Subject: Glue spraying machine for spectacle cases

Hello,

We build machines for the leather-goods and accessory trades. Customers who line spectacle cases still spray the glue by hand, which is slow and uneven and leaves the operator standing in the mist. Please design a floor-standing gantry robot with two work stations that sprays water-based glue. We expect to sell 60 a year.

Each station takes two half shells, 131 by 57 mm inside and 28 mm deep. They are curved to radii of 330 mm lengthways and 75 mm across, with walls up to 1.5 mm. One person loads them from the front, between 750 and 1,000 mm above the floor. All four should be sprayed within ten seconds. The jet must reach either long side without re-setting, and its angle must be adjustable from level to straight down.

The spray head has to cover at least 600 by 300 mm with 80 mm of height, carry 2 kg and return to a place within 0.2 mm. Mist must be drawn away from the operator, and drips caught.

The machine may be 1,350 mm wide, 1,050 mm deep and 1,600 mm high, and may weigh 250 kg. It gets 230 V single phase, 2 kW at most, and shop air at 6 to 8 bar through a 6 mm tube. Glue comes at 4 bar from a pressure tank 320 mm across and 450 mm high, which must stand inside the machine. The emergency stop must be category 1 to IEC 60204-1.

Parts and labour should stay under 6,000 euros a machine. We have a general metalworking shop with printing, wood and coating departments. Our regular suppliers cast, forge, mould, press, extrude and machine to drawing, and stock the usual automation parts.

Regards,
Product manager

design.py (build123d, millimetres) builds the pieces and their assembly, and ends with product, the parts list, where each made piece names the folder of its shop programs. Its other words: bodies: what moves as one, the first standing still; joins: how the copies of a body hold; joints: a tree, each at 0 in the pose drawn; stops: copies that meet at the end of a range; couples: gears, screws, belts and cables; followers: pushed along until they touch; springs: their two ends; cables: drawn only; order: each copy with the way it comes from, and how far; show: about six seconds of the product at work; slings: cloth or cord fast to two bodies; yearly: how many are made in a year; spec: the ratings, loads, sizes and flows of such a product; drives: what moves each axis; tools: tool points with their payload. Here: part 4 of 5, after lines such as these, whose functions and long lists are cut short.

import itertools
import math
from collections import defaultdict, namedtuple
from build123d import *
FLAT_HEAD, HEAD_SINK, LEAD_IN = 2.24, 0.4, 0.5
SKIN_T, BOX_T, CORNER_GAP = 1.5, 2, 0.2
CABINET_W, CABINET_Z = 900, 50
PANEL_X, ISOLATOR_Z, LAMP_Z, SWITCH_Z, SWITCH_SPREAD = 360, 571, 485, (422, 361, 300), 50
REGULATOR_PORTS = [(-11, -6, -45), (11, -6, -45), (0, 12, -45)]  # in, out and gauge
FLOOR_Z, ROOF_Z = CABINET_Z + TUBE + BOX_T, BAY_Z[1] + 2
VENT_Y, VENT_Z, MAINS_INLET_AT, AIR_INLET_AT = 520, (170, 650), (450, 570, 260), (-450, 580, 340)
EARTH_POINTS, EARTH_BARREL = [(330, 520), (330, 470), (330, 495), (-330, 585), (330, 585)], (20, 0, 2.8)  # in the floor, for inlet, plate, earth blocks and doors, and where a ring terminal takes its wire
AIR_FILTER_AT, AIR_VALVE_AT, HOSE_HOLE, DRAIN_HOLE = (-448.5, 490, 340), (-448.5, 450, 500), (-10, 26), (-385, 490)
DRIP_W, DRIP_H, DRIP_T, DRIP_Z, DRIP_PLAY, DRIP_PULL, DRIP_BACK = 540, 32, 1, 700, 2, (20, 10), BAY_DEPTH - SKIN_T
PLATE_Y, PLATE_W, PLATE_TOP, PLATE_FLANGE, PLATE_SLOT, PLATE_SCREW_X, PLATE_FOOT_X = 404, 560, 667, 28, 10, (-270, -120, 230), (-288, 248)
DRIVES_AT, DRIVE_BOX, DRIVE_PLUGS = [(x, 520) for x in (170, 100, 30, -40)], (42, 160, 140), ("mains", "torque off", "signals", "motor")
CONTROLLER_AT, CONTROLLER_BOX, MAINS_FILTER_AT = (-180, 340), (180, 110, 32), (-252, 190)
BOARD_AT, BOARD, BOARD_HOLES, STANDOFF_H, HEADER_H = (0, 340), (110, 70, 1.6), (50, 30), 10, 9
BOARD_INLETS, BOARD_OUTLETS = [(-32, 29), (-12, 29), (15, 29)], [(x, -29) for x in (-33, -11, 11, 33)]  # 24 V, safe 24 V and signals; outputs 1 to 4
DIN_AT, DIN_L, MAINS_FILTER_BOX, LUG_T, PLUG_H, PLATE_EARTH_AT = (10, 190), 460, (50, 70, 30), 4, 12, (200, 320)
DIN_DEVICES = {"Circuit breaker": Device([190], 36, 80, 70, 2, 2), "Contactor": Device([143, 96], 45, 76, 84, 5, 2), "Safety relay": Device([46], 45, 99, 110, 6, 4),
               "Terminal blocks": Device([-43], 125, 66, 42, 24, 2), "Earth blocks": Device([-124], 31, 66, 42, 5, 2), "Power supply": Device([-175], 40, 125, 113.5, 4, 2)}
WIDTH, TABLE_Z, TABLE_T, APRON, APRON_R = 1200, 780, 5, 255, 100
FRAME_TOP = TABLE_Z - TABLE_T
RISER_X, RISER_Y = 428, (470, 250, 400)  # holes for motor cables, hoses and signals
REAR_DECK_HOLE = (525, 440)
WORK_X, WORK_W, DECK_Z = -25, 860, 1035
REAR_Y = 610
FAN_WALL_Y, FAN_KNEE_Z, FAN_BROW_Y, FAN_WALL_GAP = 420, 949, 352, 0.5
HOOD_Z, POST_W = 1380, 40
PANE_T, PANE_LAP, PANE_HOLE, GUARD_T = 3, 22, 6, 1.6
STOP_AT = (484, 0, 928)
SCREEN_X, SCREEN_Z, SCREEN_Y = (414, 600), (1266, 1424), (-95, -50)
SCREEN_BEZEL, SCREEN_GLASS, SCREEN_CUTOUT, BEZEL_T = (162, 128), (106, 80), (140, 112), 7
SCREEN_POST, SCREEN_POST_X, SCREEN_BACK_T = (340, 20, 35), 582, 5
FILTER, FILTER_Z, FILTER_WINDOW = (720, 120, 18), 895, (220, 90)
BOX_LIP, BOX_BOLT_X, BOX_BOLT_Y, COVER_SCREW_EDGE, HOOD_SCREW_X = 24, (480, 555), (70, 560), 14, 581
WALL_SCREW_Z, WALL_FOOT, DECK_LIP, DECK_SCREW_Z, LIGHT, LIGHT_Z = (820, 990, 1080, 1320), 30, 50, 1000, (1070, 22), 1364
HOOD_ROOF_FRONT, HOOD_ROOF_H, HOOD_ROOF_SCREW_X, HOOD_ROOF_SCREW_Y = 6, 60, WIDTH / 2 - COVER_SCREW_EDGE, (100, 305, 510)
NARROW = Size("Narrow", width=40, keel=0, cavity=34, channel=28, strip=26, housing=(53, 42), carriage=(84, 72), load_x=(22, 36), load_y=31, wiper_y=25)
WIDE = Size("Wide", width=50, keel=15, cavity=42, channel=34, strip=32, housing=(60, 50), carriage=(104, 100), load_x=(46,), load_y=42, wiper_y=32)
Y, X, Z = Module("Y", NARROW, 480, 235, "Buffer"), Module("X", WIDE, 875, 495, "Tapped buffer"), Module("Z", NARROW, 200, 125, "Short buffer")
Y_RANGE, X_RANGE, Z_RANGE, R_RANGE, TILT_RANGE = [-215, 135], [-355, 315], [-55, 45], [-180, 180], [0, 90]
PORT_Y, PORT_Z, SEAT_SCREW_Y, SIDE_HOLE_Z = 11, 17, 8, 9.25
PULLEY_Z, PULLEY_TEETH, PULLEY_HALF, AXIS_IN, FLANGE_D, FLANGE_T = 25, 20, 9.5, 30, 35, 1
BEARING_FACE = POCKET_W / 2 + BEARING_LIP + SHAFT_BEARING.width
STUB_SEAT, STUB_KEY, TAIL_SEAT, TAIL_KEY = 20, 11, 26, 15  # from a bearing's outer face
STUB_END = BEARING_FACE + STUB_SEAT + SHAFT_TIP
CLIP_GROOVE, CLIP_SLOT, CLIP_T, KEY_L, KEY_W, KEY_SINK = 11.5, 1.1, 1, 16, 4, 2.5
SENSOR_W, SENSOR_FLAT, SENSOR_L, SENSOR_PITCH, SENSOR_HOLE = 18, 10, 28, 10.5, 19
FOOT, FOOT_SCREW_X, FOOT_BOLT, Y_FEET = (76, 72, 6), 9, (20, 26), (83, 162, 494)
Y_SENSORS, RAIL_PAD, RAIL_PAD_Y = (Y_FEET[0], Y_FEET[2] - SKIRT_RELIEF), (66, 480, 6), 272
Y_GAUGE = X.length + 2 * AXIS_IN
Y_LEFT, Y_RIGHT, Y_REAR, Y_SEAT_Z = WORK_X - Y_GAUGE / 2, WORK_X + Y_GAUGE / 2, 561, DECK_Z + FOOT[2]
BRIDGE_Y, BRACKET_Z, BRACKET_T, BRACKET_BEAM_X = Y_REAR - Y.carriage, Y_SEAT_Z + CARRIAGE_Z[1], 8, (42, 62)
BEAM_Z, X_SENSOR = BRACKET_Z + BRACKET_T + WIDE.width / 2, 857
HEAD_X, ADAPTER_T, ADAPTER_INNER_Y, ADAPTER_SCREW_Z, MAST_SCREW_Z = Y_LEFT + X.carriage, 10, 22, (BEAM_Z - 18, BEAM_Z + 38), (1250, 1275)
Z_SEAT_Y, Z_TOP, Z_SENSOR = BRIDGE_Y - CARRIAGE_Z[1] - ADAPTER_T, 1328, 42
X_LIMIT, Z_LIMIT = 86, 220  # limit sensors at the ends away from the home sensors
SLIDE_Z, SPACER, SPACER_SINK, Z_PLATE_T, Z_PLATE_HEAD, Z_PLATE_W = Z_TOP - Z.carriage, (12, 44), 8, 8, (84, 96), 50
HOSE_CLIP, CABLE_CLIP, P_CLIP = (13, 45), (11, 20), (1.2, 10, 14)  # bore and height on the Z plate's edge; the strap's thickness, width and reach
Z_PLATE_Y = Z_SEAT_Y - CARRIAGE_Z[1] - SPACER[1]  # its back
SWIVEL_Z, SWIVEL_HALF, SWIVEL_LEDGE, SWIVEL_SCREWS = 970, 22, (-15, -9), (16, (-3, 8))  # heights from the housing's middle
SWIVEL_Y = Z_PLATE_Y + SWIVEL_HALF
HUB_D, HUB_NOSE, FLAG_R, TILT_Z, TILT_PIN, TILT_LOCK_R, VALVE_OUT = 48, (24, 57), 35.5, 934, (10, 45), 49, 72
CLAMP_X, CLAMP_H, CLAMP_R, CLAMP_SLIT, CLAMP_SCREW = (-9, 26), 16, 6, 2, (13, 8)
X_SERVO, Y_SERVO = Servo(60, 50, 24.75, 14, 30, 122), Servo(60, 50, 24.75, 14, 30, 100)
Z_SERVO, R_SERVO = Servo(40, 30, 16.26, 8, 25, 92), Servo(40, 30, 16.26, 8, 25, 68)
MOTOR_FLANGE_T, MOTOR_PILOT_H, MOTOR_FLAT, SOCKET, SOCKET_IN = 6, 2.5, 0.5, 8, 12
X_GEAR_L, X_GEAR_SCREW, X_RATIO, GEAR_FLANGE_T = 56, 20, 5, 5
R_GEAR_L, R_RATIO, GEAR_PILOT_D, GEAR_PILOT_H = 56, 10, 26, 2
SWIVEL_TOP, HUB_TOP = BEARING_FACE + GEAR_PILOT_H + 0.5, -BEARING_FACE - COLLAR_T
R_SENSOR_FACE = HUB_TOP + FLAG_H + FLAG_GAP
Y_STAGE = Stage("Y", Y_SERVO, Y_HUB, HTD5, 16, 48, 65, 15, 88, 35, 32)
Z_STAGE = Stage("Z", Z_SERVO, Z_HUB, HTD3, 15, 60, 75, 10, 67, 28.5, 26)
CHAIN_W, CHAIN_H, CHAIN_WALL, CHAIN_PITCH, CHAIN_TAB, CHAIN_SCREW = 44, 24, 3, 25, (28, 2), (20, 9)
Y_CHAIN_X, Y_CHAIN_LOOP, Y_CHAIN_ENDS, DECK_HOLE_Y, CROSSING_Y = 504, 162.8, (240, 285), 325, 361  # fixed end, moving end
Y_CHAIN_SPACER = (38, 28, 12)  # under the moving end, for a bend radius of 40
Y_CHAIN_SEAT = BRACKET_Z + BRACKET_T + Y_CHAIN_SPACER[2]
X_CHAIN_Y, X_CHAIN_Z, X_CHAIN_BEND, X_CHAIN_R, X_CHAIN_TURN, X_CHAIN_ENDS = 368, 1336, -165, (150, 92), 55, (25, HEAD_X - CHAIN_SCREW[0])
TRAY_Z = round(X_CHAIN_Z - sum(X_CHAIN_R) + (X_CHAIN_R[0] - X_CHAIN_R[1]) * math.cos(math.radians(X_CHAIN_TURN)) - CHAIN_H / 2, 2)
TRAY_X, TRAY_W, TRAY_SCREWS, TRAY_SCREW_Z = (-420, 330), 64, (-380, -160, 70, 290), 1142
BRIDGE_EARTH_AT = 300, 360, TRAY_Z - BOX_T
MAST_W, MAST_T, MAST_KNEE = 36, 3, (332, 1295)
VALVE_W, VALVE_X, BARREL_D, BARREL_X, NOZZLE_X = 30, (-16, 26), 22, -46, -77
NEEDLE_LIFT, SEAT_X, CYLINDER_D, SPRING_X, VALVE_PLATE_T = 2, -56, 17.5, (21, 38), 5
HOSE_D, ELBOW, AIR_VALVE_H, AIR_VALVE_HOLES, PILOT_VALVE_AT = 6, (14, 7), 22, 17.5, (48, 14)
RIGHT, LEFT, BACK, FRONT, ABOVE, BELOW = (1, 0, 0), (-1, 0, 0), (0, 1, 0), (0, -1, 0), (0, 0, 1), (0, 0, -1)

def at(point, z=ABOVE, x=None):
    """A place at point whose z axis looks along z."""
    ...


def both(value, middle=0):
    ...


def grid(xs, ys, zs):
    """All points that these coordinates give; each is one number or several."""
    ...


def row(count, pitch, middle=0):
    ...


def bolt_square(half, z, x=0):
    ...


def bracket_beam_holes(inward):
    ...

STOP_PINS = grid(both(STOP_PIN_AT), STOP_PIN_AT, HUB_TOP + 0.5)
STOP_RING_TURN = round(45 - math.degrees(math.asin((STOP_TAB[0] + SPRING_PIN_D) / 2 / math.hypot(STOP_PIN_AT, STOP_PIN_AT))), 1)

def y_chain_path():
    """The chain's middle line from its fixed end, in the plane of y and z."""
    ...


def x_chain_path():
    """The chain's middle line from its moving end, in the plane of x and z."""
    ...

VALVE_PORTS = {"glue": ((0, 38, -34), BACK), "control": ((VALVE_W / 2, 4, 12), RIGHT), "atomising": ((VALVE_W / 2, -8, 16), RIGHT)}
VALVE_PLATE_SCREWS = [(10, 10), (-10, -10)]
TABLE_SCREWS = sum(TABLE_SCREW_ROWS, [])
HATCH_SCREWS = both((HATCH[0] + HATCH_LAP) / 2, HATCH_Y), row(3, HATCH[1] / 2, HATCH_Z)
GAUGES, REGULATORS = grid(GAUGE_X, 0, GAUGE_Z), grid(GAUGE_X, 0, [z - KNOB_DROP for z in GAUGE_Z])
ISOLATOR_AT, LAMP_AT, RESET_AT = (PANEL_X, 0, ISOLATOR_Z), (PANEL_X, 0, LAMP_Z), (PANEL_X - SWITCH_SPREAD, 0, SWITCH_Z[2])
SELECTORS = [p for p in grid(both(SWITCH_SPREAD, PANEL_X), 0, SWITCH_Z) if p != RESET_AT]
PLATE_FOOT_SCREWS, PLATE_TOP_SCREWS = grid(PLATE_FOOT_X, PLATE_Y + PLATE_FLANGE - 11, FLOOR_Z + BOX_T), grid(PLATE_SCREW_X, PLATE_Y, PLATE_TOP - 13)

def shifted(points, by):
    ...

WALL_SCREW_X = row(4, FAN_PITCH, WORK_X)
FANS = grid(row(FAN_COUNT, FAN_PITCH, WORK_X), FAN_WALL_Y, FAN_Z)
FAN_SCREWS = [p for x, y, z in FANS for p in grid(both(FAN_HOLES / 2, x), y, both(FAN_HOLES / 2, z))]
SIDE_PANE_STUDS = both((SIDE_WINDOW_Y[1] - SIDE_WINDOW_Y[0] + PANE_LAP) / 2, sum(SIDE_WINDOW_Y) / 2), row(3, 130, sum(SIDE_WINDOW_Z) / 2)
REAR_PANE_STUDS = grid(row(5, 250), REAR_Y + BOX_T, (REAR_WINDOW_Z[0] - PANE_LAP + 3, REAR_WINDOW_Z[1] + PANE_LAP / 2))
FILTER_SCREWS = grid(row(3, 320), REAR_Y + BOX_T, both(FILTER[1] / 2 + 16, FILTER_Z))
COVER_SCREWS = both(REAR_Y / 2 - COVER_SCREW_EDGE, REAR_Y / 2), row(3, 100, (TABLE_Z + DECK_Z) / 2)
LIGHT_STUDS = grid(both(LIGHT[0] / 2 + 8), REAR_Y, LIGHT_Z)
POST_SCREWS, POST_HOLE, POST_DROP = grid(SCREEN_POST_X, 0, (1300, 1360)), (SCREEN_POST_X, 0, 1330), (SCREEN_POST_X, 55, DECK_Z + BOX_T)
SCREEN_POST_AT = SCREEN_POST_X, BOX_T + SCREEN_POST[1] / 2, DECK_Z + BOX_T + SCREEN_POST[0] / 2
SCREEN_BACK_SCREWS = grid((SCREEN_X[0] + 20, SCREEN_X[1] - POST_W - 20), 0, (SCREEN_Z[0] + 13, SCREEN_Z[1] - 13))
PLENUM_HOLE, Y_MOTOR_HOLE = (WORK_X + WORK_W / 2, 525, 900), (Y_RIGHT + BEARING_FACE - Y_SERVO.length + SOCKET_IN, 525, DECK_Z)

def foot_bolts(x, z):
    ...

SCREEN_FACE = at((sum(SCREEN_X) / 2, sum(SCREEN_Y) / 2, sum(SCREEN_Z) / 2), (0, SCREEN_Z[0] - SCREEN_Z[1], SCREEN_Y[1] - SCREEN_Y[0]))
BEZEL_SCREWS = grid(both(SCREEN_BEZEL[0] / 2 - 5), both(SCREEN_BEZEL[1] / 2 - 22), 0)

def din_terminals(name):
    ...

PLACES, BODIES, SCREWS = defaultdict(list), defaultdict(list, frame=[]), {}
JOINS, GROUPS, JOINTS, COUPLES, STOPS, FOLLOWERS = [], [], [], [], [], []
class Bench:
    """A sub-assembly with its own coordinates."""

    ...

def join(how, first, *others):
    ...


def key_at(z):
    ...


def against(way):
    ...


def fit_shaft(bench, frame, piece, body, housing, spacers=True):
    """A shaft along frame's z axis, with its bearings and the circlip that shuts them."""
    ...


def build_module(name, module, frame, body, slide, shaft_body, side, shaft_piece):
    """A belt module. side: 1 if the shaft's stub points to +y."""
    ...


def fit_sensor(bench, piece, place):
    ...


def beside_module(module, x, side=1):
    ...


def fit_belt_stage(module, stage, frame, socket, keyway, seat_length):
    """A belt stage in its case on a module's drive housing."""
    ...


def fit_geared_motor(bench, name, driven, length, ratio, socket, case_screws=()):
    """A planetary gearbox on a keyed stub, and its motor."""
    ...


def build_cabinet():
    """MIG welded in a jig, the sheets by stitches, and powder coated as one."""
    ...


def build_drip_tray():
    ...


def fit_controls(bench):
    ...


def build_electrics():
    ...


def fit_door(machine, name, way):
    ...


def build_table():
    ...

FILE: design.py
def build_side_box(name, way):
    """Box and hood side are MIG welded by stitches, and powder coated as one."""
    bench, s, web = Bench(f"{name} side box", "frame"), way[0], WIDTH / 2 - POST_W
    box = bench.put(f"{name.capitalize()} side box")
    bench.clinch(box, 5, grid(s * HOOD_SCREW_X, REAR_Y - BOX_T, WALL_SCREW_Z[:2]), FRONT)
    for y, inward in zip(COVER_SCREWS[0], (1, -1)):
        bench.clinch(box, 4, grid(s * (WIDTH / 2 - SKIN_T - BOX_T), y, COVER_SCREWS[1]), against(way), path=[(-s * 5, 0, 0), (0, inward * BOX_LIP, 0), (s * 60, 0, 0)])
    join("weld", box, bench.put("Rail pad", Pos(WORK_X + s * Y_GAUGE / 2, 0, DECK_Z - BOX_T), path=[(0, 0, -60), (s * 250, 0, 0)]))
    hood = bench.aside("hood")
    wall = hood.put(f"{name.capitalize()} hood side")
    hood.clinch(wall, 5, grid(s * HOOD_SCREW_X, REAR_Y - BOX_T, WALL_SCREW_Z[2:]), FRONT)
    hood.studs(wall, "Clinch stud M4", grid(s * web, *SIDE_PANE_STUDS), way)
    bench.take(hood)
    join("weld", box, wall)
    if way is RIGHT:
        join("weld", wall, bench.put("Screen post", at(SCREEN_POST_AT, BACK, ABOVE), RIGHT))
        bench.clinch(box, 4, grid(both(CHAIN_SCREW[1], Y_CHAIN_X), Y_CHAIN_ENDS[0] + CHAIN_SCREW[0], DECK_Z - BOX_T), BELOW)
        bench.grommet("Grommet 30", grid(RISER_X, RISER_Y, TABLE_Z), BELOW, box)
        bench.grommet("Grommet 50", [(Y_CHAIN_X, DECK_HOLE_Y, DECK_Z)], ABOVE, box)
        bench.grommet("Grommet 20", [(*REAR_DECK_HOLE, DECK_Z)], ABOVE, box)
        bench.grommet("Grommet 30", [PLENUM_HOLE], LEFT, box)
        bench.grommet("Grommet 12", [POST_HOLE], FRONT, wall)
        bench.grommet("Grommet 12", shifted([POST_HOLE], (0, BOX_T + SCREEN_POST[1], 0)), BACK, "Screen post-1")
        bench.grommet("Grommet 12", [(*POST_DROP[:2], DECK_Z)], BELOW, wall)
        bench.put("Stop button disc", at(STOP_AT, FRONT), FRONT)
        latch = bench.through_panel(["Stop button collar", "Stop button head"], "Stop button contacts", at(STOP_AT, FRONT) * Pos(0, 0, 1), BOX_T + 1, "stop button")
        bench.joint("stop button", "slide", STOP_AT, BACK, range=[0, 5], holds_by=latch)
    bench.put("Side pane", Pos(s * (web + BOX_T + PANE_T / 2), 0, 0), way)
    bench.several("Flange lock nut M4", grid(s * (web + BOX_T + PANE_T), *SIDE_PANE_STUDS), way)
    return bench


def build_fan_wall():
    bench = Bench("fan wall", "frame")
    wall = bench.put("Fan wall")
    bench.clinch(wall, 5, grid(WALL_SCREW_X, REAR_Y - BOX_T, DECK_SCREW_Z), FRONT)
    bench.grommet("Grommet 20", [Y_MOTOR_HOLE], ABOVE, wall)
    for k, p in enumerate(shifted(FANS, (0, BOX_T, 0)), 1):
        bench.unit(["Fan frame", "Fan rotor"], at(p, BACK), BACK, 200, [None, f"fan {k}"])
        bench.joint(f"fan {k}", "hinge", p, BACK)
    bench.several("Fan guard", FANS, FRONT, 100)
    bench.screws("button", 4, 35, shifted(FAN_SCREWS, (0, -GUARD_T, 0)), FRONT)
    bench.several("Nylon-insert nut M4", shifted(FAN_SCREWS, (0, BOX_T + 25, 0)), BACK)
    return bench

def build_y_axis():
    """Two modules on one cross shaft, driven at the right."""
    bench, modules = Bench("Y pair", "frame"), []
    for name, x, side, shaft in (("left Y", Y_LEFT, 1, "Drive shaft"), ("right Y", Y_RIGHT, -1, "Through shaft")):
        module = build_module(name, Y, at((x, Y_REAR, Y_SEAT_Z), ABOVE, FRONT), "frame", "Y axis", "Y shaft", side, shaft)
        module.step([module.copy("Module foot", Pos(foot, 0, 0)) for foot in Y_FEET], BELOW)
        module.screws("countersunk", 4, 12, [p for foot in Y_FEET for p in grid(both(FOOT_SCREW_X, foot), both(SEAT_SCREW_Y), -FOOT[2])], BELOW)
        modules.append(module)
    left, right = modules
    for x in Y_SENSORS:
        fit_sensor(right, "Flat sensor", beside_module(Y, x))
    right.put("Key", at((0, 0, PULLEY_Z), FRONT) * key_at(-BEARING_FACE - TAIL_KEY), path=[(8, 0, 0), (0, 0, 40)], body="Y shaft")
    fit_belt_stage(right, Y_STAGE, at((0, BEARING_FACE, PULLEY_Z), BACK, ABOVE), LEFT, BACK, TAIL_SEAT)
    bench.take(left)
    y, z, reach = Y_REAR, Y_SEAT_Z + PULLEY_Z, STUB_END + 0.5
    near = bench.put("Coupling", at((Y_LEFT + reach, y, z), RIGHT, FRONT), RIGHT, body="Y shaft")
    cross = bench.put("Cross shaft", at((WORK_X, y, z), RIGHT), RIGHT, body="Y shaft")
    join("clamp", near, cross, left.shaft)
    join("clamp", bench.put("Coupling", at((Y_RIGHT - reach, y, z), LEFT, FRONT), RIGHT, body="Y shaft"), cross, right.shaft)
    bench.take(right, RIGHT, 120)
    bench.joint("Y axis", "slide", (Y_RIGHT, BRIDGE_Y, Y_SEAT_Z + PULLEY_Z), BACK, range=Y_RANGE)
    return bench


def build_bridge():
    bench = Bench("bridge", "Y axis")
    module = build_module("X", X, at((Y_LEFT, BRIDGE_Y, BEAM_Z), FRONT), "Y axis", "X axis", "X shaft", 1, "Drive shaft")
    drive = module.within(at((0, WIDE.width / 2, PULLEY_Z), BACK))
    fit_geared_motor(drive, "X", "X shaft", X_GEAR_L, X_RATIO, BACK, bolt_square(X_GEAR_SCREW, GEAR_FLANGE_T))
    drive.screws("cap", 4, 16, bolt_square(X_SERVO.bolt, X_GEAR_L + MOTOR_FLANGE_T), ABOVE)
    fit_sensor(module, "Sensor", beside_module(X, X_SENSOR))
    fit_sensor(module, "Limit sensor", beside_module(X, X_LIMIT, -1))
    bench.take(module)
    for piece, x, inward in (("Left bridge bracket", Y_LEFT, 1), ("Right bridge bracket", Y_RIGHT, -1)):
        bench.put(piece, Pos(x, BRIDGE_Y, BRACKET_Z), BELOW)
        bench.screws("countersunk", 4, 16, shifted(bracket_beam_holes(inward), (x, BRIDGE_Y, BRACKET_Z)), BELOW)
    tray = bench.aside("tray")
    tray.clinch(sheet := tray.put("Chain tray"), 4, grid(X_CHAIN_ENDS[0] + CHAIN_SCREW[0], both(CHAIN_SCREW[1], X_CHAIN_Y), TRAY_Z - BOX_T), BELOW)
    tray.earth_stud(sheet, BRIDGE_EARTH_AT, BELOW, BOX_T, RIGHT)
    bench.take(tray, BACK)
    bench.screws("button", 4, 8, grid(TRAY_SCREWS, BRIDGE_Y + WIDE.keel + BOX_T, TRAY_SCREW_Z), BACK, locked=True)
    bench.joint("X axis", "slide", (HEAD_X, BRIDGE_Y - PULLEY_Z, BEAM_Z), RIGHT, range=X_RANGE)
    return bench


def build_head():
    bench = Bench("head", "X axis")
    module = build_module("Z", Z, at((HEAD_X, Z_SEAT_Y, Z_TOP), FRONT, BELOW), "X axis", "Z axis", "Z shaft", -1, "Drive shaft")
    fit_belt_stage(module, Z_STAGE, at((0, -BEARING_FACE, PULLEY_Z), FRONT, BELOW), RIGHT, BACK, STUB_SEAT)
    fit_sensor(module, "Sensor", beside_module(Z, Z_SENSOR))
    fit_sensor(module, "Limit sensor", beside_module(Z, Z_LIMIT))
    bench.take(module)
    bench.put("Adapter plate", at((HEAD_X, Z_SEAT_Y + ADAPTER_T, BEAM_Z), FRONT), BACK)
    bench.screws("countersunk", 4, 16, grid(both(SEAT_SCREW_Y, HEAD_X), Z_SEAT_Y + ADAPTER_T, ADAPTER_SCREW_Z), BACK)
    mast = bench.aside("mast", frame=Pos(HEAD_X, 0, 0))
    mast.clinch(mast.put("Chain mast"), 4, grid(0, both(CHAIN_SCREW[1], X_CHAIN_Y), X_CHAIN_Z - CHAIN_H / 2 - MAST_T), BELOW)
    bench.take(mast, BACK)
    bench.screws("button", 4, 8, grid(both(SEAT_SCREW_Y, HEAD_X), Z_SEAT_Y + MAST_T, MAST_SCREW_Z), BACK, locked=True)
    bench.joint("Z axis", "slide", (HEAD_X, Z_SEAT_Y - PULLEY_Z, SLIDE_Z), ABOVE, range=Z_RANGE)
    return bench


def build_valve():
    bench = Bench("valve", "tilt", VALVE_AT)
    body = bench.put("Valve body")
    for piece in ("Valve nozzle", "Valve air cap", "Valve collar"):
        bench.put(piece, way=BELOW)
    join("press", body, bench.put("Valve packing"))
    bench.unit(["Valve needle", "Valve O-ring"], Location(), travel=100, bodies=["needle"] * 2)
    bench.put("Valve spring")
    bench.put("Valve plate")
    bench.screws("countersunk", 4, 10, [(*p, VALVE_X[1] + VALVE_PLATE_T) for p in VALVE_PLATE_SCREWS], ABOVE)
    bench.put("Valve knob")
    for (port, face), outlet in zip(VALVE_PORTS.values(), ELBOW_WAYS):
        bench.put("Elbow fitting", at(port, face, outlet), face)
    bench.joint("needle", "slide", (0, 0, 0), ABOVE, range=[0, NEEDLE_LIFT])
    STOPS.extend({"joint": "needle", "at": lift, "between": ["Valve needle-1", other]} for lift, other in ((0, "Valve nozzle-1"), (NEEDLE_LIFT, "Valve knob-1")))
    return bench


def build_slide():
    bench, swivel = Bench("slide", "Z axis"), Bench("swivel", "Z axis", Pos(HEAD_X, SWIVEL_Y, SWIVEL_Z))
    housing = swivel.put("Swivel housing")
    pins = swivel.several("Stop pin", STOP_PINS, BELOW)
    join("press", housing, *pins)
    spindle = fit_shaft(swivel, Location(), "Swivel spindle", "R axis", housing, spacers=False)
    ring = swivel.put("Stop ring", Pos(0, 0, HUB_TOP), BELOW, body="stop ring")
    swivel.joint("stop ring", "hinge", (0, 0, HUB_TOP), ABOVE, range=list(both(STOP_RING_TURN)))
    STOPS.extend({"joint": "stop ring", "at": -turn, "between": [ring, pin]} for turn, pin in zip(both(STOP_RING_TURN), pins))
    swivel.step([swivel.copy("Key", key_at(z), "R axis") for z in (BEARING_FACE + STUB_KEY, -BEARING_FACE - TAIL_KEY)], RIGHT)
    hub = swivel.aside("hub", "R axis")
    join("press", hub.put("Swivel hub"), hub.put("Tilt pin", at((0, -VALVE_OUT - VALVE_W / 2, TILT_Z - SWIVEL_Z), BACK), FRONT))
    flag = hub.screws("cap", 6, 10, [(0, -FLAG_R, HUB_TOP)], ABOVE, locked=True)
    FOLLOWERS.append({"joint": "stop ring", "between": [ring, *flag], "pushed": True})
    hub.screws("set", 5, 6, [(TILT_PIN[0] / 2 + 6, -TILT_LOCK_R, TILT_Z - SWIVEL_Z)], RIGHT, locked=True)
    swivel.take(hub, BELOW)
    join("snap", swivel.put("Circlip", Pos(0, 0, -BEARING_FACE - TAIL_SEAT - CLIP_T), BELOW, body="R axis"), spindle)
    drive = swivel.within(Pos(0, 0, SWIVEL_TOP))
    fit_geared_motor(drive, "R", "R axis", R_GEAR_L, R_RATIO, RIGHT)
    drive.screws("cap", 4, 70, bolt_square(R_SERVO.bolt, R_GEAR_L + MOTOR_FLANGE_T), ABOVE)
    swivel.joint("R axis", "hinge", (0, 0, 0), ABOVE, range=R_RANGE)
    bench.take(swivel)
    bench.put("Z plate", at((HEAD_X, Z_PLATE_Y, SLIDE_Z), FRONT), FRONT)
    front = Z_PLATE_Y - Z_PLATE_T
    bench.screws("countersunk", 4, 16, grid(both(SWIVEL_SCREWS[0], HEAD_X), front, [SWIVEL_Z + z for z in SWIVEL_SCREWS[1]]), FRONT)
    fit_sensor(bench, "Flat sensor", at((HEAD_X, front, SWIVEL_Z + R_SENSOR_FACE + SENSOR_HOLE), FRONT, LEFT))
    for piece, (_, height), way in (("Hose clip", HOSE_CLIP, FRONT), ("Cable clip", CABLE_CLIP, BACK)):
        edge = bench.within(at((HEAD_X + Z_PLATE_HEAD[0] / 2, front + Z_PLATE_T / 2, SLIDE_Z + height), RIGHT, way))
        edge.put(piece)
        edge.screws("button", 4, 10, [(0, 0, 2 * P_CLIP[0])], ABOVE, locked=True)
    gun = Bench("gun", "tilt", Pos(HEAD_X, SWIVEL_Y - VALVE_OUT, TILT_Z))
    gun.take(build_valve())
    gun.put("Valve clamp")
    gun.screws("cap", 5, 22, grid(CLAMP_SCREW[0], both(CLAMP_SCREW[1]), CLAMP_H / 2), ABOVE)
    gun.joint("tilt", "hinge", (0, 0, 0), FRONT, "R axis", range=TILT_RANGE, holds_by=["Valve clamp-1", "Tilt pin-1"])
    bench.take(gun, FRONT)
    return bench


def build_rear_wall():
    bench = Bench("rear wall", "frame")
    wall = bench.put("Rear wall")
    bench.clinch(wall, 4, shifted(FILTER_SCREWS, (0, -BOX_T, 0)), FRONT)
    bench.studs(wall, "Clinch stud M4", shifted(REAR_PANE_STUDS, (0, -BOX_T, 0)), BACK)
    bench.studs(wall, "Clinch stud M4", shifted(LIGHT_STUDS, (0, BOX_T, 0)), FRONT)
    bench.put("Rear pane", way=BACK)
    bench.several("Flange lock nut M4", shifted(REAR_PANE_STUDS, (0, PANE_T, 0)), BACK)
    bench.put("Filter mat", at((0, REAR_Y + BOX_T, FILTER_Z), BACK), BACK)
    bench.put("Filter holder", way=BACK)
    bench.screws("button", 4, 6, shifted(FILTER_SCREWS, (0, SKIN_T, 0)), BACK)
    bench.put("Work light", at((0, REAR_Y, LIGHT_Z), FRONT), FRONT)
    bench.several("Flange lock nut M4", shifted(LIGHT_STUDS, (0, -PANE_T, 0)), FRONT)
    return bench


def build_hood_roof():
    bench = Bench("hood roof", "frame")
    roof = bench.put("Hood roof")
    for s in (-1, 1):
        bench.clinch(roof, 4, grid(s * HOOD_ROOF_SCREW_X, HOOD_ROOF_SCREW_Y, HOOD_Z + BOX_T), ABOVE, path=[(0, 0, 5), (-s * BOX_LIP, 0, 0), (0, 0, -2 * HOOD_ROOF_H)])
    return bench


def build_screen():
    bench = Bench("screen", "frame")
    housing = bench.put("Screen housing")
    bench.clinch(housing, 4, shifted(SCREEN_BACK_SCREWS, (0, -SCREEN_BACK_T - BOX_T, 0)), FRONT)
    join("weld", housing, *[bench.put("Screen cheek", Pos(x, 0, 0), way) for x, way in ((SCREEN_X[0], LEFT), (SCREEN_X[1] - BOX_T, RIGHT))])
    face = bench.within(SCREEN_FACE)
    join("glue", *face.step([face.copy("Touch screen", Location()), face.copy("Screen glass", Pos(0, 0, BEZEL_T - 1))]))
    face.screws("button", 3, 6, shifted(BEZEL_SCREWS, (0, 0, -BOX_T)), BELOW)
    bench.put("Screen back", way=BACK)
    bench.screws("button", 4, 10, SCREEN_BACK_SCREWS, BACK)
    return bench


def build_machine():
    bench, sides = Bench("machine", "frame"), (("left", LEFT), ("right", RIGHT))
    bench.take(build_cabinet())
    fit_controls(bench)
    for name, way in sides:
        fit_door(bench, name, way)
    bench.take(build_electrics(), path=[(0, 20, 0), (0, 0, FRAME_TOP)])
    bench.screws("button", 5, 8, PLATE_TOP_SCREWS, BACK)
    bench.screws("button", 5, 8, PLATE_FOOT_SCREWS, ABOVE)
    bench.take(build_drip_tray(), FRONT, DRIP_BACK + APRON)
    bench.take(build_table())
    bench.screws("countersunk", 6, 20, TABLE_SCREWS, ABOVE)
    for name, way in sides:
        bench.take(build_side_box(name, way))
        bench.screws("button", 8, 16, grid([way[0] * x for x in BOX_BOLT_X], BOX_BOLT_Y, TABLE_Z + BOX_T), ABOVE)
        bench.several("Flange nut M8", grid([way[0] * x for x in BOX_BOLT_X], BOX_BOLT_Y, FRAME_TOP), BELOW)
    bench.take(build_fan_wall(), travel=300)
    bench.screws("button", 5, 8, grid(WALL_SCREW_X, FAN_WALL_Y + WALL_FOOT - 12, TABLE_Z + BOX_T), ABOVE)
    bench.take(build_y_axis())
    # The left module is the datum; the right one is shimmed level with it and clocked parallel, within 0.1, before its screws are tightened
    bench.screws("cap", 5, 16, foot_bolts(Y_LEFT, Y_SEAT_Z) + foot_bolts(Y_RIGHT, Y_SEAT_Z), ABOVE, travel=150)
    bench.take(build_bridge())
    bench.screws("button", 5, 16, grid(both(NARROW.load_y, Y_LEFT) + both(NARROW.load_y, Y_RIGHT), [BRIDGE_Y + y for y in NARROW.load_x], BRACKET_Z + BRACKET_T), ABOVE, "Y axis")
    bench.take(build_head(), FRONT, 200)
    bench.screws("cap", 5, 12, grid(both(WIDE.load_x[0], HEAD_X), Z_SEAT_Y + 5 + HEAD_SINK, both(WIDE.load_y, BEAM_Z) + both(ADAPTER_INNER_Y, BEAM_Z)), FRONT, "X axis")
    bench.put("Solenoid valve", at(PILOT_VALVE, FRONT), FRONT, 100, "X axis")
    bench.screws("button", 3, 30, shifted(grid(0, -AIR_VALVE_H, both(AIR_VALVE_HOLES)), PILOT_VALVE), FRONT, "X axis")
    bench.several("Slide spacer", grid(both(NARROW.load_y, HEAD_X), Z_PLATE_Y + SPACER[1], SLIDE_Z), FRONT, body="Z axis")
    bench.screws("cap", 5, 45, grid(both(NARROW.load_y, HEAD_X), Z_PLATE_Y + SPACER_SINK, both(NARROW.load_x[0], SLIDE_Z)), FRONT, "Z axis")
    bench.take(build_slide(), FRONT, 100)
    bench.screws("countersunk", 5, 20, grid(both(NARROW.load_y, HEAD_X), Z_PLATE_Y - Z_PLATE_T, both(NARROW.load_x[1], SLIDE_Z)), FRONT, "Z axis")

    across, tab = both(CHAIN_SCREW[1], Y_CHAIN_X), CHAIN_TAB[1]
    bench.put("Chain spacer", Pos(Y_CHAIN_X, Y_CHAIN_ENDS[1] + CHAIN_SCREW[0], Y_CHAIN_SEAT), body="Y axis")
    bench.put("Y cable chain", at((Y_CHAIN_X, 0, 0), RIGHT), travel=HOOD_Z - DECK_Z)
    bench.screws("button", 4, 8, grid(across, Y_CHAIN_ENDS[0] + CHAIN_SCREW[0], DECK_Z + tab), ABOVE, travel=150, locked=True)  # between two crossbars of the upper run
    bench.screws("button", 4, 20, grid(across, Y_CHAIN_ENDS[1] + CHAIN_SCREW[0], Y_CHAIN_SEAT + tab), ABOVE, "Y axis", locked=True)
    across = both(CHAIN_SCREW[1], X_CHAIN_Y)
    bench.put("X cable chain", at((0, X_CHAIN_Y, 0), FRONT), body="Y axis", path=[(0, 0, 20), (0, 100, 0)])
    bench.screws("button", 4, 8, grid(X_CHAIN_ENDS[0] + CHAIN_SCREW[0], across, TRAY_Z + tab), ABOVE, "Y axis", travel=250, locked=True)
    bench.screws("button", 4, 8, grid(HEAD_X, across, X_CHAIN_Z - CHAIN_H / 2 + tab), ABOVE, "X axis", locked=True)

    bench.take(build_rear_wall(), BACK)
    bench.screws("button", 5, 8, grid(both(HOOD_SCREW_X), REAR_Y + BOX_T, WALL_SCREW_Z) + grid(WALL_SCREW_X, REAR_Y + BOX_T, DECK_SCREW_Z), BACK)
    bench.take(build_hood_roof())
    bench.screws("button", 4, 8, grid(both(HOOD_ROOF_SCREW_X), HOOD_ROOF_SCREW_Y, HOOD_Z - BOX_T), BELOW)
    bench.take(build_screen(), FRONT)
    bench.screws("button", 5, 10, shifted(POST_SCREWS, (0, 2 * BOX_T, 0)), BACK, travel=45)
    for name, way in sides:
        bench.put("Side cover", Pos(way[0] * (WIDTH - SKIN_T) / 2, 0, 0), way)
        bench.put("Hatch", Pos(way[0] * (CABINET_W + SKIN_T) / 2, 0, 0), way, 200)
        bench.screws("button", 4, 6, grid(way[0] * WIDTH / 2, *COVER_SCREWS) + grid(way[0] * (CABINET_W / 2 + SKIN_T), *HATCH_SCREWS), way)
    return bench


def on_valve(point):
    return tuple(round(v, 3) for v in (VALVE_AT * Pos(point)).position)


MAIN_BODIES = ["frame", "Y axis", "X axis", "Z axis", "R axis", "tilt"]
VALVE_AT = at((HEAD_X, SWIVEL_Y - VALVE_OUT, TILT_Z - (CLAMP_H + VALVE_W) / 2), RIGHT)
ELBOW_WAYS = [ABOVE] + [tuple(Vector(ABOVE).rotate(Axis.X, -28))] * 2
PILOT_VALVE = (HEAD_X + PILOT_VALVE_AT[0], Z_SEAT_Y, BEAM_Z + PILOT_VALVE_AT[1])
MACHINE = build_machine()


# ---------------------------------------------------------------- cables and hoses

CABLES = []
# All that runs through the chains is chain cable or polyurethane hose, rated to roll at 5 diameters; in the Y chain the motor cables get 6.7 and the hoses 6
MOTOR_CABLE, ENCODER_CABLE = (6.5, "black rubber"), (4.5, "black rubber")
SIGNAL_LEAD, MAINS_LEAD, DC_LEAD, EARTH_LEAD = (3, "#77797c plastic"), (6, "#5a3820 plastic"), (3.5, "#203c8c plastic"), (3.5, "#7fb52a plastic")
GLUE_HOSE, AIR_HOSE, TANK_HOSE = (HOSE_D, "#cfe0f2 plastic"), (HOSE_D, "#4f9be6 plastic"), (HOSE_D, "#2f8078 plastic")
MOTOR_RISER, HOSE_RISER, SIGNAL_RISER = RISER_Y
ATTIC_Z, WIRING_Y, DC_WIRING_Y, SIGNAL_RING = 670, 580, 521, (17, 9.8)
CHAIN_LEADS = dict(zip(("X home", "X limit", "Z limit", "R home", "earth", "pilot plus", "pilot minus", "Z home"), itertools.product((-13.3, -17), row(4, 3.6))))  # lane and layer


def stop(body, point, way):
    return [body, [round(v, 2) for v in Vector(point)], [round(v, 3) for v in Vector(way).normalized()]]


def run(body, kind, *corners):
    """Straight runs from corner to corner, bent to 3.4 diameters."""
    points = [Vector(p) for p in corners]
    ways = [(b - a).normalized() for a, b in zip(points, points[1:])]
    stops = [stop(body, points[0], ways[0])]
    for p, a, b in zip(points[1:], ways, ways[1:]):
        lead = max(3.4 * kind[0] * math.tan(math.radians(a.get_angle(b) / 2)), 4)
        stops += [stop(body, p - a * lead, a), stop(body, p + b * lead, b)]
    return stops + [stop(body, points[-1], ways[-1])]


def drape(body, points):
    """A hose that hangs freely through points."""
    points = [Vector(p) for p in points]
    return [stop(body, p, b - a) for a, p, b in zip(points[:1] + points, points, points[1:] + points[-1:])]


def bundle(points, flat):
    """The cross sections of hoses that run side by side, their flat side toward flat."""
    return [Plane(p, x_dir=Vector(flat).cross(Vector(way)), z_dir=way) for _, p, way in drape("", points)]


def strand(sections, side):
    return [plane.from_local_coords((side * HOSE_D / 2, 0, 0)) for plane in sections]


def in_bundle(sections, angle):
    """One of the three hoses that go down the slide together."""
    return [stop("Z axis", plane.from_local_coords(Vector(HOSE_D / math.sqrt(3), 0).rotate(Axis.Z, angle)), plane.z_dir) for plane in sections]


def clip_eye(piece, bore):
    return Plane(PLACES[piece][0]).from_local_coords((P_CLIP[2], 0, bore / 2 + P_CLIP[0]))


def lay(kind, *parts):
    CABLES.append({"d": kind[0], "finish": kind[1], "through": sum(parts, [])})


def wire(kind, a, b, y=WIRING_Y):
    """Between two terminals that face the rear doors."""
    a, b = Vector(a), Vector(b)
    lay(kind, run("frame", kind, a, (a.X, y, a.Z), (b.X, y, b.Z), b))


def terminal(spot, point):
    return spot[0] - point[0], PLATE_Y + point[2], spot[1] + point[1]


def din(name, pole, tier, copy=0):
    """Even tiers lie below, odd ones above."""
    device = DIN_DEVICES[name]
    return terminal((device.xs[copy], DIN_AT[1]), din_terminals(name)[pole * device.tiers + tier])


def contactor(copy, pole, tier):
    """Poles 0 to 2 are the main contacts, 3 is the mirror contact and 4 the coil."""
    return din("Contactor", pole, tier, copy)


def relay(pole, tier):
    return din("Safety relay", pole, tier)


def terminal_block(pole, tier):
    """Blocks 0 to 7 carry the drives' mains, 8 to 11 the filtered mains, 12 to 17 the 24 V and the rest the 0 V."""
    return din("Terminal blocks", pole, tier)


def drive_plug(axis, duty):
    heights = row(len(DRIVE_PLUGS), DRIVE_BOX[1] / len(DRIVE_PLUGS))
    return Vector(terminal(DRIVES_AT["XYZR".index(axis)], (0, heights[DRIVE_PLUGS.index(duty)], DRIVE_BOX[2] + PLUG_H)))


def filter_plug(k):
    return Vector(terminal(MAINS_FILTER_AT, (0, both(MAINS_FILTER_BOX[1] / 4)[k], MAINS_FILTER_BOX[2] + PLUG_H)))


def controller_plug(k):
    return terminal(CONTROLLER_AT, grid(row(12, 13), both(CONTROLLER_BOX[1] / 4), CONTROLLER_BOX[2] + PLUG_H)[k])


def board_plug(spot, pole=0):
    return terminal(BOARD_AT, (spot[0] + 5.08 * pole, spot[1], STANDOFF_H + BOARD[2] + HEADER_H))


def riser(y, k, count, r):
    """The place of one cable among count in a grommet of the table."""
    return RISER_X + r * math.cos(math.tau * k / count), y + r * math.sin(math.tau * k / count)


def from_drive(axis, encoder):
    """It runs level to the right column, and up through the table."""
    k = "XYZR".index(axis)
    plug, y, hole = drive_plug(axis, "motor") + Vector(0, 0, 9 * encoder), WIRING_Y + 7 * k, riser(MOTOR_RISER, 2 * k + encoder, 8, (5, 9.3)[encoder])
    return [plug, (plug.X, y, plug.Z), (320, y, plug.Z), (*hole, ATTIC_Z), (*hole, 835)]


def from_plug(plug, k):
    x, y = riser(SIGNAL_RISER, k, *SIGNAL_RING)
    plug = Vector(plug)
    return [plug, (plug.X, 525 + 4 * k, plug.Z), (330, 525 + 4 * k, 380), (x, y, ATTIC_Z), (x, y, 850)]


def from_attic(k):
    hole = riser(HOSE_RISER, k, 3, 4)
    return [(*hole, ATTIC_Z), (*hole, 850)]


def in_chain(path, count, layer):
    """Points and directions along a chain, layer off its middle line."""
    return [(path @ t + Vector((path % t).Y, -(path % t).X) * layer, path % t) for t in row(count, 1 / (count - 1), 0.5)]


def through_y_chain(kind, lane, layer, *corners):
    x, y, z = Y_CHAIN_X + lane, DECK_HOLE_Y + 2 + layer, DECK_Z + CHAIN_H / 2 + layer
    inside = [stop("frame" if k < 7 else "Y axis", (x, p.X, p.Y), (0, w.X, w.Y)) for k, (p, w) in enumerate(in_chain(y_chain_path(), 15, layer))]
    return run("frame", kind, *corners, (x, y, 975), (x, y, z), (x, Y_CHAIN_ENDS[0] + CHAIN_TAB[0], z)) + inside


def off_y_chain(lane, layer):
    """Cables cross the right module close behind the beam, clear of the Y motor when the bridge is at the rear."""
    z = Y_CHAIN_SEAT + CHAIN_H / 2 - layer
    return [(Y_CHAIN_X + lane, y, z) for y in (Y_CHAIN_ENDS[1] + CHAIN_TAB[0], CROSSING_Y + lane)]


def through_chains(kind, lane, layer, *corners):
    y, z = X_CHAIN_Y + lane, TRAY_Z + CHAIN_H / 2 - layer
    inside = [stop("X axis" if k < 6 else "Y axis", (p.X, y, p.Y), (-w.X, 0, -w.Y)) for k, (p, w) in enumerate(in_chain(x_chain_path(), 13, layer))]
    on_tray = [(TRAY_X[1] + 25, CROSSING_Y + lane, z), (TRAY_X[1] - 40, y, z), (CHAIN_TAB[0], y, z)]
    return through_y_chain(kind, lane, layer, *corners) + run("Y axis", kind, *off_y_chain(lane, layer), *on_tray) + inside[::-1]


def off_x_chain(lane, layer, x):
    return [(v, X_CHAIN_Y + lane, X_CHAIN_Z + layer) for v in (HEAD_X + 10, x)]


def onto_slide(lane, layer, across):
    """A bow from the X chain to the slide's cable clip: 360 long, where the lowest Z needs 285. across: the cable's place in the clip."""
    eye = clip_eye("Cable clip", CABLE_CLIP[0])
    bow = drape("Z axis", shifted([*CABLE_LOOP, eye], across))[1:-1]
    return [stop("X axis", off_x_chain(lane, layer, LOOP_START_X)[1], RIGHT), *bow, stop("Z axis", eye + Vector(*across, P_CLIP[1]), BELOW)]


def into_elbow(k):
    place = Plane(PLACES["Elbow fitting"][k])
    return [stop("tilt", place.from_local_coords((x, 0, ELBOW[1])), -place.x_dir) for x in (ELBOW[0] + 4, ELBOW[0] - 6)]


PLUS_24, ZERO_V = [[terminal_block(pole, tier) for pole in poles for tier in (1, 0)] for poles in (range(12, 18), range(18, 24))]
BAY_LOOP = [(-13, 28, 600), (-41, 35, 509), (-62, 40, 380), (-72, 40, 254), (-48, 40, 165), (10, 25, 122), (80, 14, 117), (180, 44, 117), (238, 125, 117), (254, 207, 124), (250, 292, 130), (215, 334, 148), (156, 346, 150), (69, 339, 120)]
# The hoses are held at the X chain's end and in the slide's clip, and hang free between and below. Above the clip they are 395 long, where the lowest Z needs 290.
# Below it they bow forward and are 480 long or more, where the swivel needs 435 at 180 degrees either way; the elbows turn on their ports
LOOP_START_X, HOSE_EYE, CABLE_LOOP = 40, clip_eye("Hose clip", HOSE_CLIP[0]), [(120, 370, 1336), (140, 305, 1322), (100, 240, 1296), (64, 192, 1268)]
HEAD_LOOP = [(130, 370, 1342), (150, 300, 1331), (92, 238, 1310), (70, 172, 1284)]
SLIDE_LOOP = [(44, 125, 1207), (16, 92, 1176), (-5, 68, 1156), (-15, 40, 1121), (-13, 22, 1086), (13, 16, 1057), (45, 28, 1034), (64, 68, 996), (55, 110, 960)]
BAY_HOSES, HEAD_HOSES = bundle(BAY_LOOP, (0, -1, -1)), bundle([*HEAD_LOOP, HOSE_EYE, *SLIDE_LOOP], FRONT)[1:-1]
HEAD_HOSES[len(HEAD_LOOP) - 1] = Plane(at(HOSE_EYE, BELOW))


def lay_hoses():
    filter_in, *filter_out = shifted([(24, 14, 0), *grid(row(3, 11, 24), -54, 0)], AIR_FILTER_AT)
    valve_in, valve_out = shifted(grid(AIR_VALVE_H, 0, both(6)), AIR_VALVE_AT)
    pilot_out, pilot_in = shifted(grid(0, -AIR_VALVE_H, both(6)), PILOT_VALVE)
    spray, tank = [[(x + u, 5 - w, z + v) for u, v, w in REGULATOR_PORTS] for x, _, z in REGULATORS]
    _, y, z = AIR_INLET_AT
    lay(AIR_HOSE, run("frame", AIR_HOSE, AIR_INLET_AT, (filter_in[0] + 8, y, z), (filter_in[0], filter_in[1] + 15, z), filter_in))
    drain = Vector(AIR_FILTER_AT) + Vector(24, 0, -92)
    lay(AIR_HOSE, run("frame", AIR_HOSE, drain, drain - Vector(0, 0, 30), (*DRAIN_HOLE, FLOOR_Z + 30), (*DRAIN_HOLE, FLOOR_Z - 25)))
    for outlet, (port, _, tap), gauge in zip(filter_out[1:], (spray, tank), GAUGES):
        lay(AIR_HOSE, run("frame", AIR_HOSE, outlet, (outlet[0], 400, z), (port[0], 170, port[2]), port))
        wire(AIR_HOSE, tap, (gauge[0], 34, gauge[2]), 85)

    def in_bay(side):
        x, y = HOSE_HOLE[0] + side * HOSE_D / 2, HOSE_HOLE[1]
        return drape("frame", strand(BAY_HOSES, side)[::-1]), [(x, y, ROOF_Z - 5), (x, y, ATTIC_Z)]

    hanging, rising = in_bay(-1)
    lay(TANK_HOSE, hanging, run("frame", TANK_HOSE, *rising, (-340, 110, ATTIC_Z), (tank[1][0], 110, tank[1][2]), tank[1]))

    def round_head(lane, angle):
        return [stop("X axis", off_x_chain(lane, 4, LOOP_START_X)[1], RIGHT), *in_bundle(HEAD_HOSES, angle)]

    hanging, rising = in_bay(1)
    lay(GLUE_HOSE, hanging, through_chains(GLUE_HOSE, 0, 4, *rising, *from_attic(0)), round_head(0, 150), [stop("tilt", on_valve((0, 45, 20)), LEFT)], into_elbow(0))
    lay(AIR_HOSE, through_chains(AIR_HOSE, -7, 4, filter_out[0], (filter_out[0][0], 380, z), (-390, HOSE_RISER + 4, ATTIC_Z), *from_attic(1)),
        run("X axis", AIR_HOSE, *off_x_chain(-7, 4, 128), (128, 295, 1326), (62, 226, 1240), (pilot_in[0], 210, pilot_in[2]), pilot_in))
    rise = pilot_out[0], 201, 1170  # the control air turns over into the bundle, in a loop that rolls as Z moves
    lay(AIR_HOSE, run("X axis", AIR_HOSE, pilot_out, (*rise[:2], pilot_out[2]), rise), [stop("Z axis", (68, 226, 1266), (1, 0, 4)), stop("Z axis", (76, 202, 1292), FRONT)], in_bundle(HEAD_HOSES[2:], 270), into_elbow(1))
    lay(AIR_HOSE, run("frame", AIR_HOSE, spray[1], (spray[1][0], 150, spray[1][2]), (spray[1][0], valve_in[1], valve_in[2]), valve_in))
    lay(AIR_HOSE, through_chains(AIR_HOSE, 7, 4, valve_out, (-370, *valve_out[1:]), (-370, HOSE_RISER - 4, ATTIC_Z), *from_attic(2)), round_head(7, 30), into_elbow(2))
    for piece, body, loop, tied in (("Long cable tie", "frame", BAY_HOSES, (1, 4, 9)), ("Cable tie", "Z axis", HEAD_HOSES, (1, 6, 7, 9))):
        MACHINE.step([MACHINE.copy(piece, loop[k].location, body) for k in tied], in_place="tied")  # they hang on the hoses alone, and go with the nearest body


def lay_motor_cables(kind, off, places):
    """off: where it enters the motor's plug; places: lane and layer in the chains for X, Z and R."""
    def plug(axis, servo, along=0):
        return Plane(PLACES[f"{axis} motor stator"][0]).from_local_coords(((servo.flange + SOCKET) / 2, 0, servo.length - SOCKET_IN + along))

    feed = {axis: from_drive(axis, kind is ENCODER_CABLE) for axis in "XYZR"}
    (x, y, z), end = PLENUM_HOLE, plug("Y", Y_SERVO) + Vector(off, -SOCKET, 0)
    lay(kind, run("frame", kind, *feed["Y"], (x + 45, y + 3, z + off), (end.X, y + 3, z + off), (end.X, y, DECK_Z - 30), (end.X, y, end.Z), end))
    end, y, z = plug("X", X_SERVO, -SOCKET) + Vector(off, 0, 0), X_CHAIN_Y + CHAIN_W / 2 + 6 + off, TRAY_Z + kind[0] / 2 + 0.2
    beside_chain = [(TRAY_X[1] + 25, CROSSING_Y + places[0][0], z), (TRAY_X[1] - 60, y, z), (end.X - 10, y, z), (end.X, end.Y + 4, BEAM_Z + 50)]
    lay(kind, through_y_chain(kind, *places[0], *feed["X"]), run("Y axis", kind, *off_y_chain(*places[0]), *beside_chain, end))
    end = plug("Z", Z_SERVO) + Vector(off, SOCKET / 2, 0)
    lay(kind, through_chains(kind, *places[1], *feed["Z"]), run("X axis", kind, *off_x_chain(*places[1], end.X), end))
    end, bow = plug("R", R_SERVO, SOCKET / 2) + Vector(SOCKET / 2, -off, 0), onto_slide(*places[2], (0, -math.copysign((CABLE_CLIP[0] - kind[0]) / 2, off)))
    x, y, z = bow[-1][1]
    lay(kind, through_chains(kind, *places[2], *feed["R"]), bow[:-1], run("Z axis", kind, (x, y, z), (x, y, 1157), end + Vector(0, 0, 16), end))

def lay_field_leads():
    kind, (hole_x, hole_y) = SIGNAL_LEAD, REAR_DECK_HOLE
    place, x, z = CHAIN_LEADS["X home"], Y_LEFT + X_SENSOR, BEAM_Z + (WIDE.width + SENSOR_W) / 2
    lay(kind, through_y_chain(kind, *place, *from_plug(controller_plug(0), 0)), run("Y axis", kind, *off_y_chain(*place), (x, CROSSING_Y + place[0], z), (x, BRIDGE_Y - 0.25, z)))
    place, x, z = CHAIN_LEADS["X limit"], Y_LEFT + X_LIMIT, BEAM_Z - (WIDE.width + SENSOR_FLAT) / 2
    along_tray = [(TRAY_X[1] + 25, CROSSING_Y + place[0], TRAY_Z + 7), *grid((TRAY_X[1] - 60, TRAY_X[0] - 14), X_CHAIN_Y + CHAIN_W / 2 + 3, TRAY_Z + 7)]
    lay(kind, through_y_chain(kind, *place, *from_plug(controller_plug(13), 14)),
        run("Y axis", kind, *off_y_chain(*place), *along_tray, (TRAY_X[0] - 14, 375, z), (x, 345, z), (x, BRIDGE_Y - 0.25, z)))
    place, x, z = CHAIN_LEADS["Z home"], HEAD_X + (NARROW.width + SENSOR_W) / 2, Z_TOP - Z_SENSOR
    lay(kind, through_chains(kind, *place, *from_plug(controller_plug(2), 1)), run("X axis", kind, *off_x_chain(*place, 45), (x, 335, z), (x, Z_SEAT_Y - 0.25, z)))
    place, x, y = CHAIN_LEADS["Z limit"], HEAD_X + (NARROW.width + SENSOR_FLAT) / 2, Z_SEAT_Y - 5
    lay(kind, through_chains(kind, *place, *from_plug(controller_plug(15), 15)),
        run("X axis", kind, *off_x_chain(*place, 50), (x + 10, 335, 1280), (x, y, 1255), (x, y, Z_TOP - Z_LIMIT + SENSOR_W / 2)))
    bow = onto_slide(*CHAIN_LEADS["R home"], (3.8, 1.2))
    (x, y, z), edge, face = bow[-1][1], HEAD_X + Z_PLATE_W / 2 + 2, Z_PLATE_Y - Z_PLATE_T - SENSOR_FLAT / 2
    down_edge = [(x, y, z), (x, y, 1150), *grid(edge, Z_PLATE_Y - Z_PLATE_T / 2, (1120, 1030)), (edge, face, 1008), *grid(HEAD_X, face, (996, SWIVEL_Z + R_SENSOR_FACE + SENSOR_L))]
    lay((kind[0], "black rubber"), through_chains(kind, *CHAIN_LEADS["R home"], *from_plug(controller_plug(4), 2)), bow[:-1], run("Z axis", kind, *down_edge))
    x, y, z = shifted([PILOT_VALVE], (0, -AIR_VALVE_H / 2, 60))[0]
    for pole, (name, k) in enumerate((("pilot plus", 3), ("pilot minus", 10))):
        lane, layer = CHAIN_LEADS[name]
        lay(kind, through_chains(kind, lane, layer, *from_plug(board_plug(BOARD_OUTLETS[0], pole), k)),
            run("X axis", kind, *off_x_chain(lane, layer, 100 + layer), *shifted([(100, y + 30, 1310 + layer), (x, y, z + 45), (x, y, z)], (layer, 0, 0))))
    x, z = Y_RIGHT + (NARROW.width + SENSOR_FLAT) / 2, Y_SEAT_Z + SIDE_HOLE_Z
    for k, (along, side) in enumerate(zip(Y_SENSORS, (1, -1))):
        y = hole_y + 3 * side
        lay(kind, run("frame", kind, *from_plug(controller_plug(6 + 2 * k), 4 + k), (hole_x - 2, y, 990), (hole_x - 2, y, z), (x, y, z), (x, Y_REAR - along - side * SENSOR_W / 2, z)))
    for pole, k, side in ((0, 6, -1), (2, 11, 1)):  # two cores each, one for each channel
        lay(DC_LEAD, run("frame", DC_LEAD, *from_plug(relay(pole, 3), k), *shifted(grid(5, (120, 44), 14 * side), STOP_AT)))
    back = tuple((SCREEN_FACE * Pos(60, -8, -26)).position)
    lay(DC_LEAD, run("frame", DC_LEAD, *from_plug(controller_plug(10), 7), (*POST_DROP[:2], 990), (*POST_DROP[:2], POST_HOLE[2]), (POST_HOLE[0], -8, POST_HOLE[2])), [stop("frame", back, Plane(SCREEN_FACE).z_dir)])
    hubs, (x, y, z) = shifted(FANS, (0, BOX_T + 25, 0)), PLENUM_HOLE
    switch, lamp = shifted(SELECTORS, (0, 44, 14))[0], (LIGHT[0] / 2, REAR_Y - LIGHT[1] + 6, LIGHT_Z)
    light_feeds = [switch, (switch[0], 300, switch[2]), *from_plug(switch, 9)[-2:]], from_plug(ZERO_V[6], 13)
    for pole, (k, off) in enumerate(((8, -2), (12, 2))):
        tags = shifted(hubs, (0, 0, off))
        lay(DC_LEAD, run("frame", DC_LEAD, *from_plug(board_plug(BOARD_OUTLETS[3], pole), k), (x + 30, y - 4, z + off), (tags[-1][0] + 8, y - 4, z + off), Vector(tags[-1]) + Vector(8, 0, 0)))
        for a, b in zip(shifted(tags, (8, 0, 0)), shifted(tags[1:], (-8, 0, 0))):
            wire(DC_LEAD, a, b, a[1] + 20)
        lay(DC_LEAD, run("frame", DC_LEAD, *light_feeds[pole], *shifted([*grid(hole_x + 3, hole_y, (990, 1052)), *grid(lamp[0] + 18, lamp[1], (1052, LIGHT_Z)), lamp], (0, off, 0))))


def lay_earth_wires():
    def barrel(place, out=0):
        return Plane(place).from_local_coords(Vector(EARTH_BARREL) + Vector(out, 0, 0))

    kind, (inlet, plate_foot, blocks_foot, left_foot, right_foot, *doors, plate, bridge) = EARTH_LEAD, PLACES["Earth terminal"]
    pin = Vector(MAINS_INLET_AT) - Vector(10, 0, 4)
    lay(kind, run("frame", kind, pin, pin - Vector(40, 0, 0), barrel(inlet, 50), barrel(inlet)))
    lay(kind, run("frame", kind, barrel(plate), barrel(plate, 160), barrel(plate_foot, 30), barrel(plate_foot)))
    for name, foot, door in zip(("left", "right"), (left_foot, right_foot), doors):  # a bight, then up along the hinges
        x, y, _ = barrel(foot, 45)
        lay(kind, run("frame", kind, barrel(foot), barrel(foot, 45), (x, y - 30, 170), (x, y + 40, 200), (x, y + 40, 230)), run(f"{name} door", kind, barrel(door, 12), barrel(door)))
    (x, y, z), feed = barrel(blocks_foot, 25), din("Earth blocks", 0, 0)
    lay(kind, run("frame", kind, barrel(blocks_foot), (x, y, z), (x, y, z + 25), (feed[0], y, z + 25), (feed[0], y, feed[2]), feed))
    for pole, axis in enumerate("XYZR"):
        wire(kind, din("Earth blocks", pole, 1), drive_plug(axis, "mains") - Vector(7, 0, 7), WIRING_Y - 6)
    wire(kind, din("Earth blocks", 3, 0), din("Power supply", 3, 0), DC_WIRING_Y + 12)
    wire(kind, din("Earth blocks", 4, 0), filter_plug(0) - Vector(10, 0, 0), DC_WIRING_Y + 12)
    place = CHAIN_LEADS["earth"]
    *_, (_, y, z) = crossing = off_y_chain(*place)
    lay(kind, through_y_chain(kind, *place, *from_plug(din("Earth blocks", 4, 1), 16)), run("Y axis", kind, *crossing, (TRAY_X[1] + 60, y, z - Y_CHAIN_SPACER[2]), barrel(bridge, 25), barrel(bridge)))


def lay_cabinet_wiring():
    isolator_in, isolator_out = shifted(grid(both(15), 56, 0), ISOLATOR_AT)[::-1]
    x, y, z = shifted([MAINS_INLET_AT], (-10, 0, 3))[0]
    lay(MAINS_LEAD, run("frame", MAINS_LEAD, (x, y, z), (isolator_in[0], y, z), (isolator_in[0], y, ISOLATOR_Z), isolator_in))
    for a, b in ((isolator_out, din("Circuit breaker", 1, 1)), (din("Circuit breaker", 1, 0), filter_plug(0)), (filter_plug(1), terminal_block(8, 1)), (terminal_block(10, 0), din("Power supply", 0, 0)),
                 (terminal_block(8, 0), contactor(0, 0, 1)), (contactor(0, 0, 0), contactor(1, 0, 1)), (contactor(1, 0, 0), terminal_block(0, 0))):
        wire(MAINS_LEAD, a, b, WIRING_Y - 12)
    for k, axis in enumerate("XYZR"):
        wire(MAINS_LEAD, terminal_block(2 * k, 1), drive_plug(axis, "mains"))
        wire(SIGNAL_LEAD, controller_plug(2 * k + 1), drive_plug(axis, "signals"), WIRING_Y + 8)
    for channel, (feed, off) in enumerate(zip((3, 10), both(4))):  # each channel of the stop holds one contactor, and one torque-off input of every drive
        output = relay(3 + 2 * channel, 0)
        for a, b in ((PLUS_24[feed], relay(2 + 2 * channel, 0)), (output, contactor(channel, 4, 1)), (contactor(channel, 4, 0), ZERO_V[feed])):
            wire(DC_LEAD, a, b, DC_WIRING_Y)
        inputs = [drive_plug(axis, "torque off") + Vector(0, 0, off) for axis in "XYZR"]
        for a, b in zip([contactor(channel, 4, 1), *shifted(inputs, (-4, 0, 0))], shifted(inputs, (4, 0, 0))):
            wire(SIGNAL_LEAD, a, b)
    pairs = {0: [controller_plug(k) for k in (12, 22)], 1: [relay(pole, 0) for pole in (0, 1)], 2: [board_plug(BOARD_INLETS[0], pole) for pole in (0, 1)],
             4: grid(PANEL_X, 46, both(5, LAMP_Z)), 8: [din("Power supply", pole, 1) for pole in (0, 3)]}  # controller, safety relay, board, lamp and supply
    for k, (plus, minus) in pairs.items():
        wire(DC_LEAD, PLUS_24[k], plus, DC_WIRING_Y)
        wire(DC_LEAD, ZERO_V[k], minus, DC_WIRING_Y)
    for a, b in ((relay(4, 0), relay(4, 1)), (contactor(0, 3, 0), contactor(1, 3, 0)), (contactor(1, 3, 1), relay(3, 1)), *[(relay(pole, 1), board_plug(BOARD_INLETS[1], pole)) for pole in (0, 1)],
                 (relay(0, 2), controller_plug(11)), (controller_plug(9), board_plug(BOARD_INLETS[2]))):
        wire(DC_LEAD, a, b, DC_WIRING_Y)

    def from_panel(kind, start, end):
        aside = [(start[0], 70, start[2]), (PANEL_X, 70, start[2])] if start[0] > PANEL_X else []
        lay(kind, run("frame", kind, start, *aside, (min(start[0], PANEL_X), DC_WIRING_Y, start[2]), (end[0], DC_WIRING_Y, end[2]), end))

    for k, p in enumerate(shifted(SELECTORS, (0, 44, -14))):
        from_panel(SIGNAL_LEAD, p, controller_plug(12 + 2 * k) if k else PLUS_24[6])
    for p, feed in zip(shifted(SELECTORS[1:], (0, 44, 14)), PLUS_24[5::2]):
        from_panel(SIGNAL_LEAD, p, feed)

    def from_air_filter(spot, end):
        x, y, z = Vector(AIR_FILTER_AT) + Vector(spot)
        lay(SIGNAL_LEAD, run("frame", SIGNAL_LEAD, (x, y, z), (x, y, z + 30), (x, 535, z + 30), (end[0], 535, end[2]), end))

    for pole, (off, reset, dump) in enumerate(zip(both(2.5), (relay(2, 1), contactor(0, 3, 1)), (relay(5, 1), ZERO_V[5]))):
        from_panel(SIGNAL_LEAD, (RESET_AT[0], 20, RESET_AT[2] + off), reset)
        from_air_filter((23 + off, -27, 56), dump)
        wire(SIGNAL_LEAD, shifted([AIR_VALVE_AT], (13, 9, 50 + off))[0], board_plug(BOARD_OUTLETS[1], pole), 500)
        wire(SIGNAL_LEAD, drive_plug("Z", "motor") + Vector(off, 0, -10), board_plug(BOARD_OUTLETS[2], pole), WIRING_Y + 14)
    wire(SIGNAL_LEAD, drive_plug("Z", "signals") + Vector(-5, 0, -6), board_plug(BOARD_INLETS[2], 3), WIRING_Y + 14)
    from_air_filter((13, -48, 46), controller_plug(23))


lay_hoses()
lay_motor_cables(MOTOR_CABLE, 2.5, [(7, -4), (-7, -4), (0, -4)])
lay_motor_cables(ENCODER_CABLE, -3.5, [(14, 5), (14, -5), (14, 0)])
lay_field_leads()
lay_earth_wires()
lay_cabinet_wiring()


# ---------------------------------------------------------------- bill of materials

PIECES = dict(SCREWS)
OFF_WHITE, BLACK_ALU, BRIGHT_ALU, BLACK, RED, YELLOW, GREY, BLUE = "#deddd4 paint", "#1c1d20 anodised", "aluminium", "black plastic", "#c8241c plastic", "#e0b81e plastic", "#9a9da0 plastic", "#2b62c4 plastic"


def made(material, finish, *names):
    PIECES.update({name: {"folder": name.lower().replace(" ", "_"), "material": material, "finish": finish} for name in names})
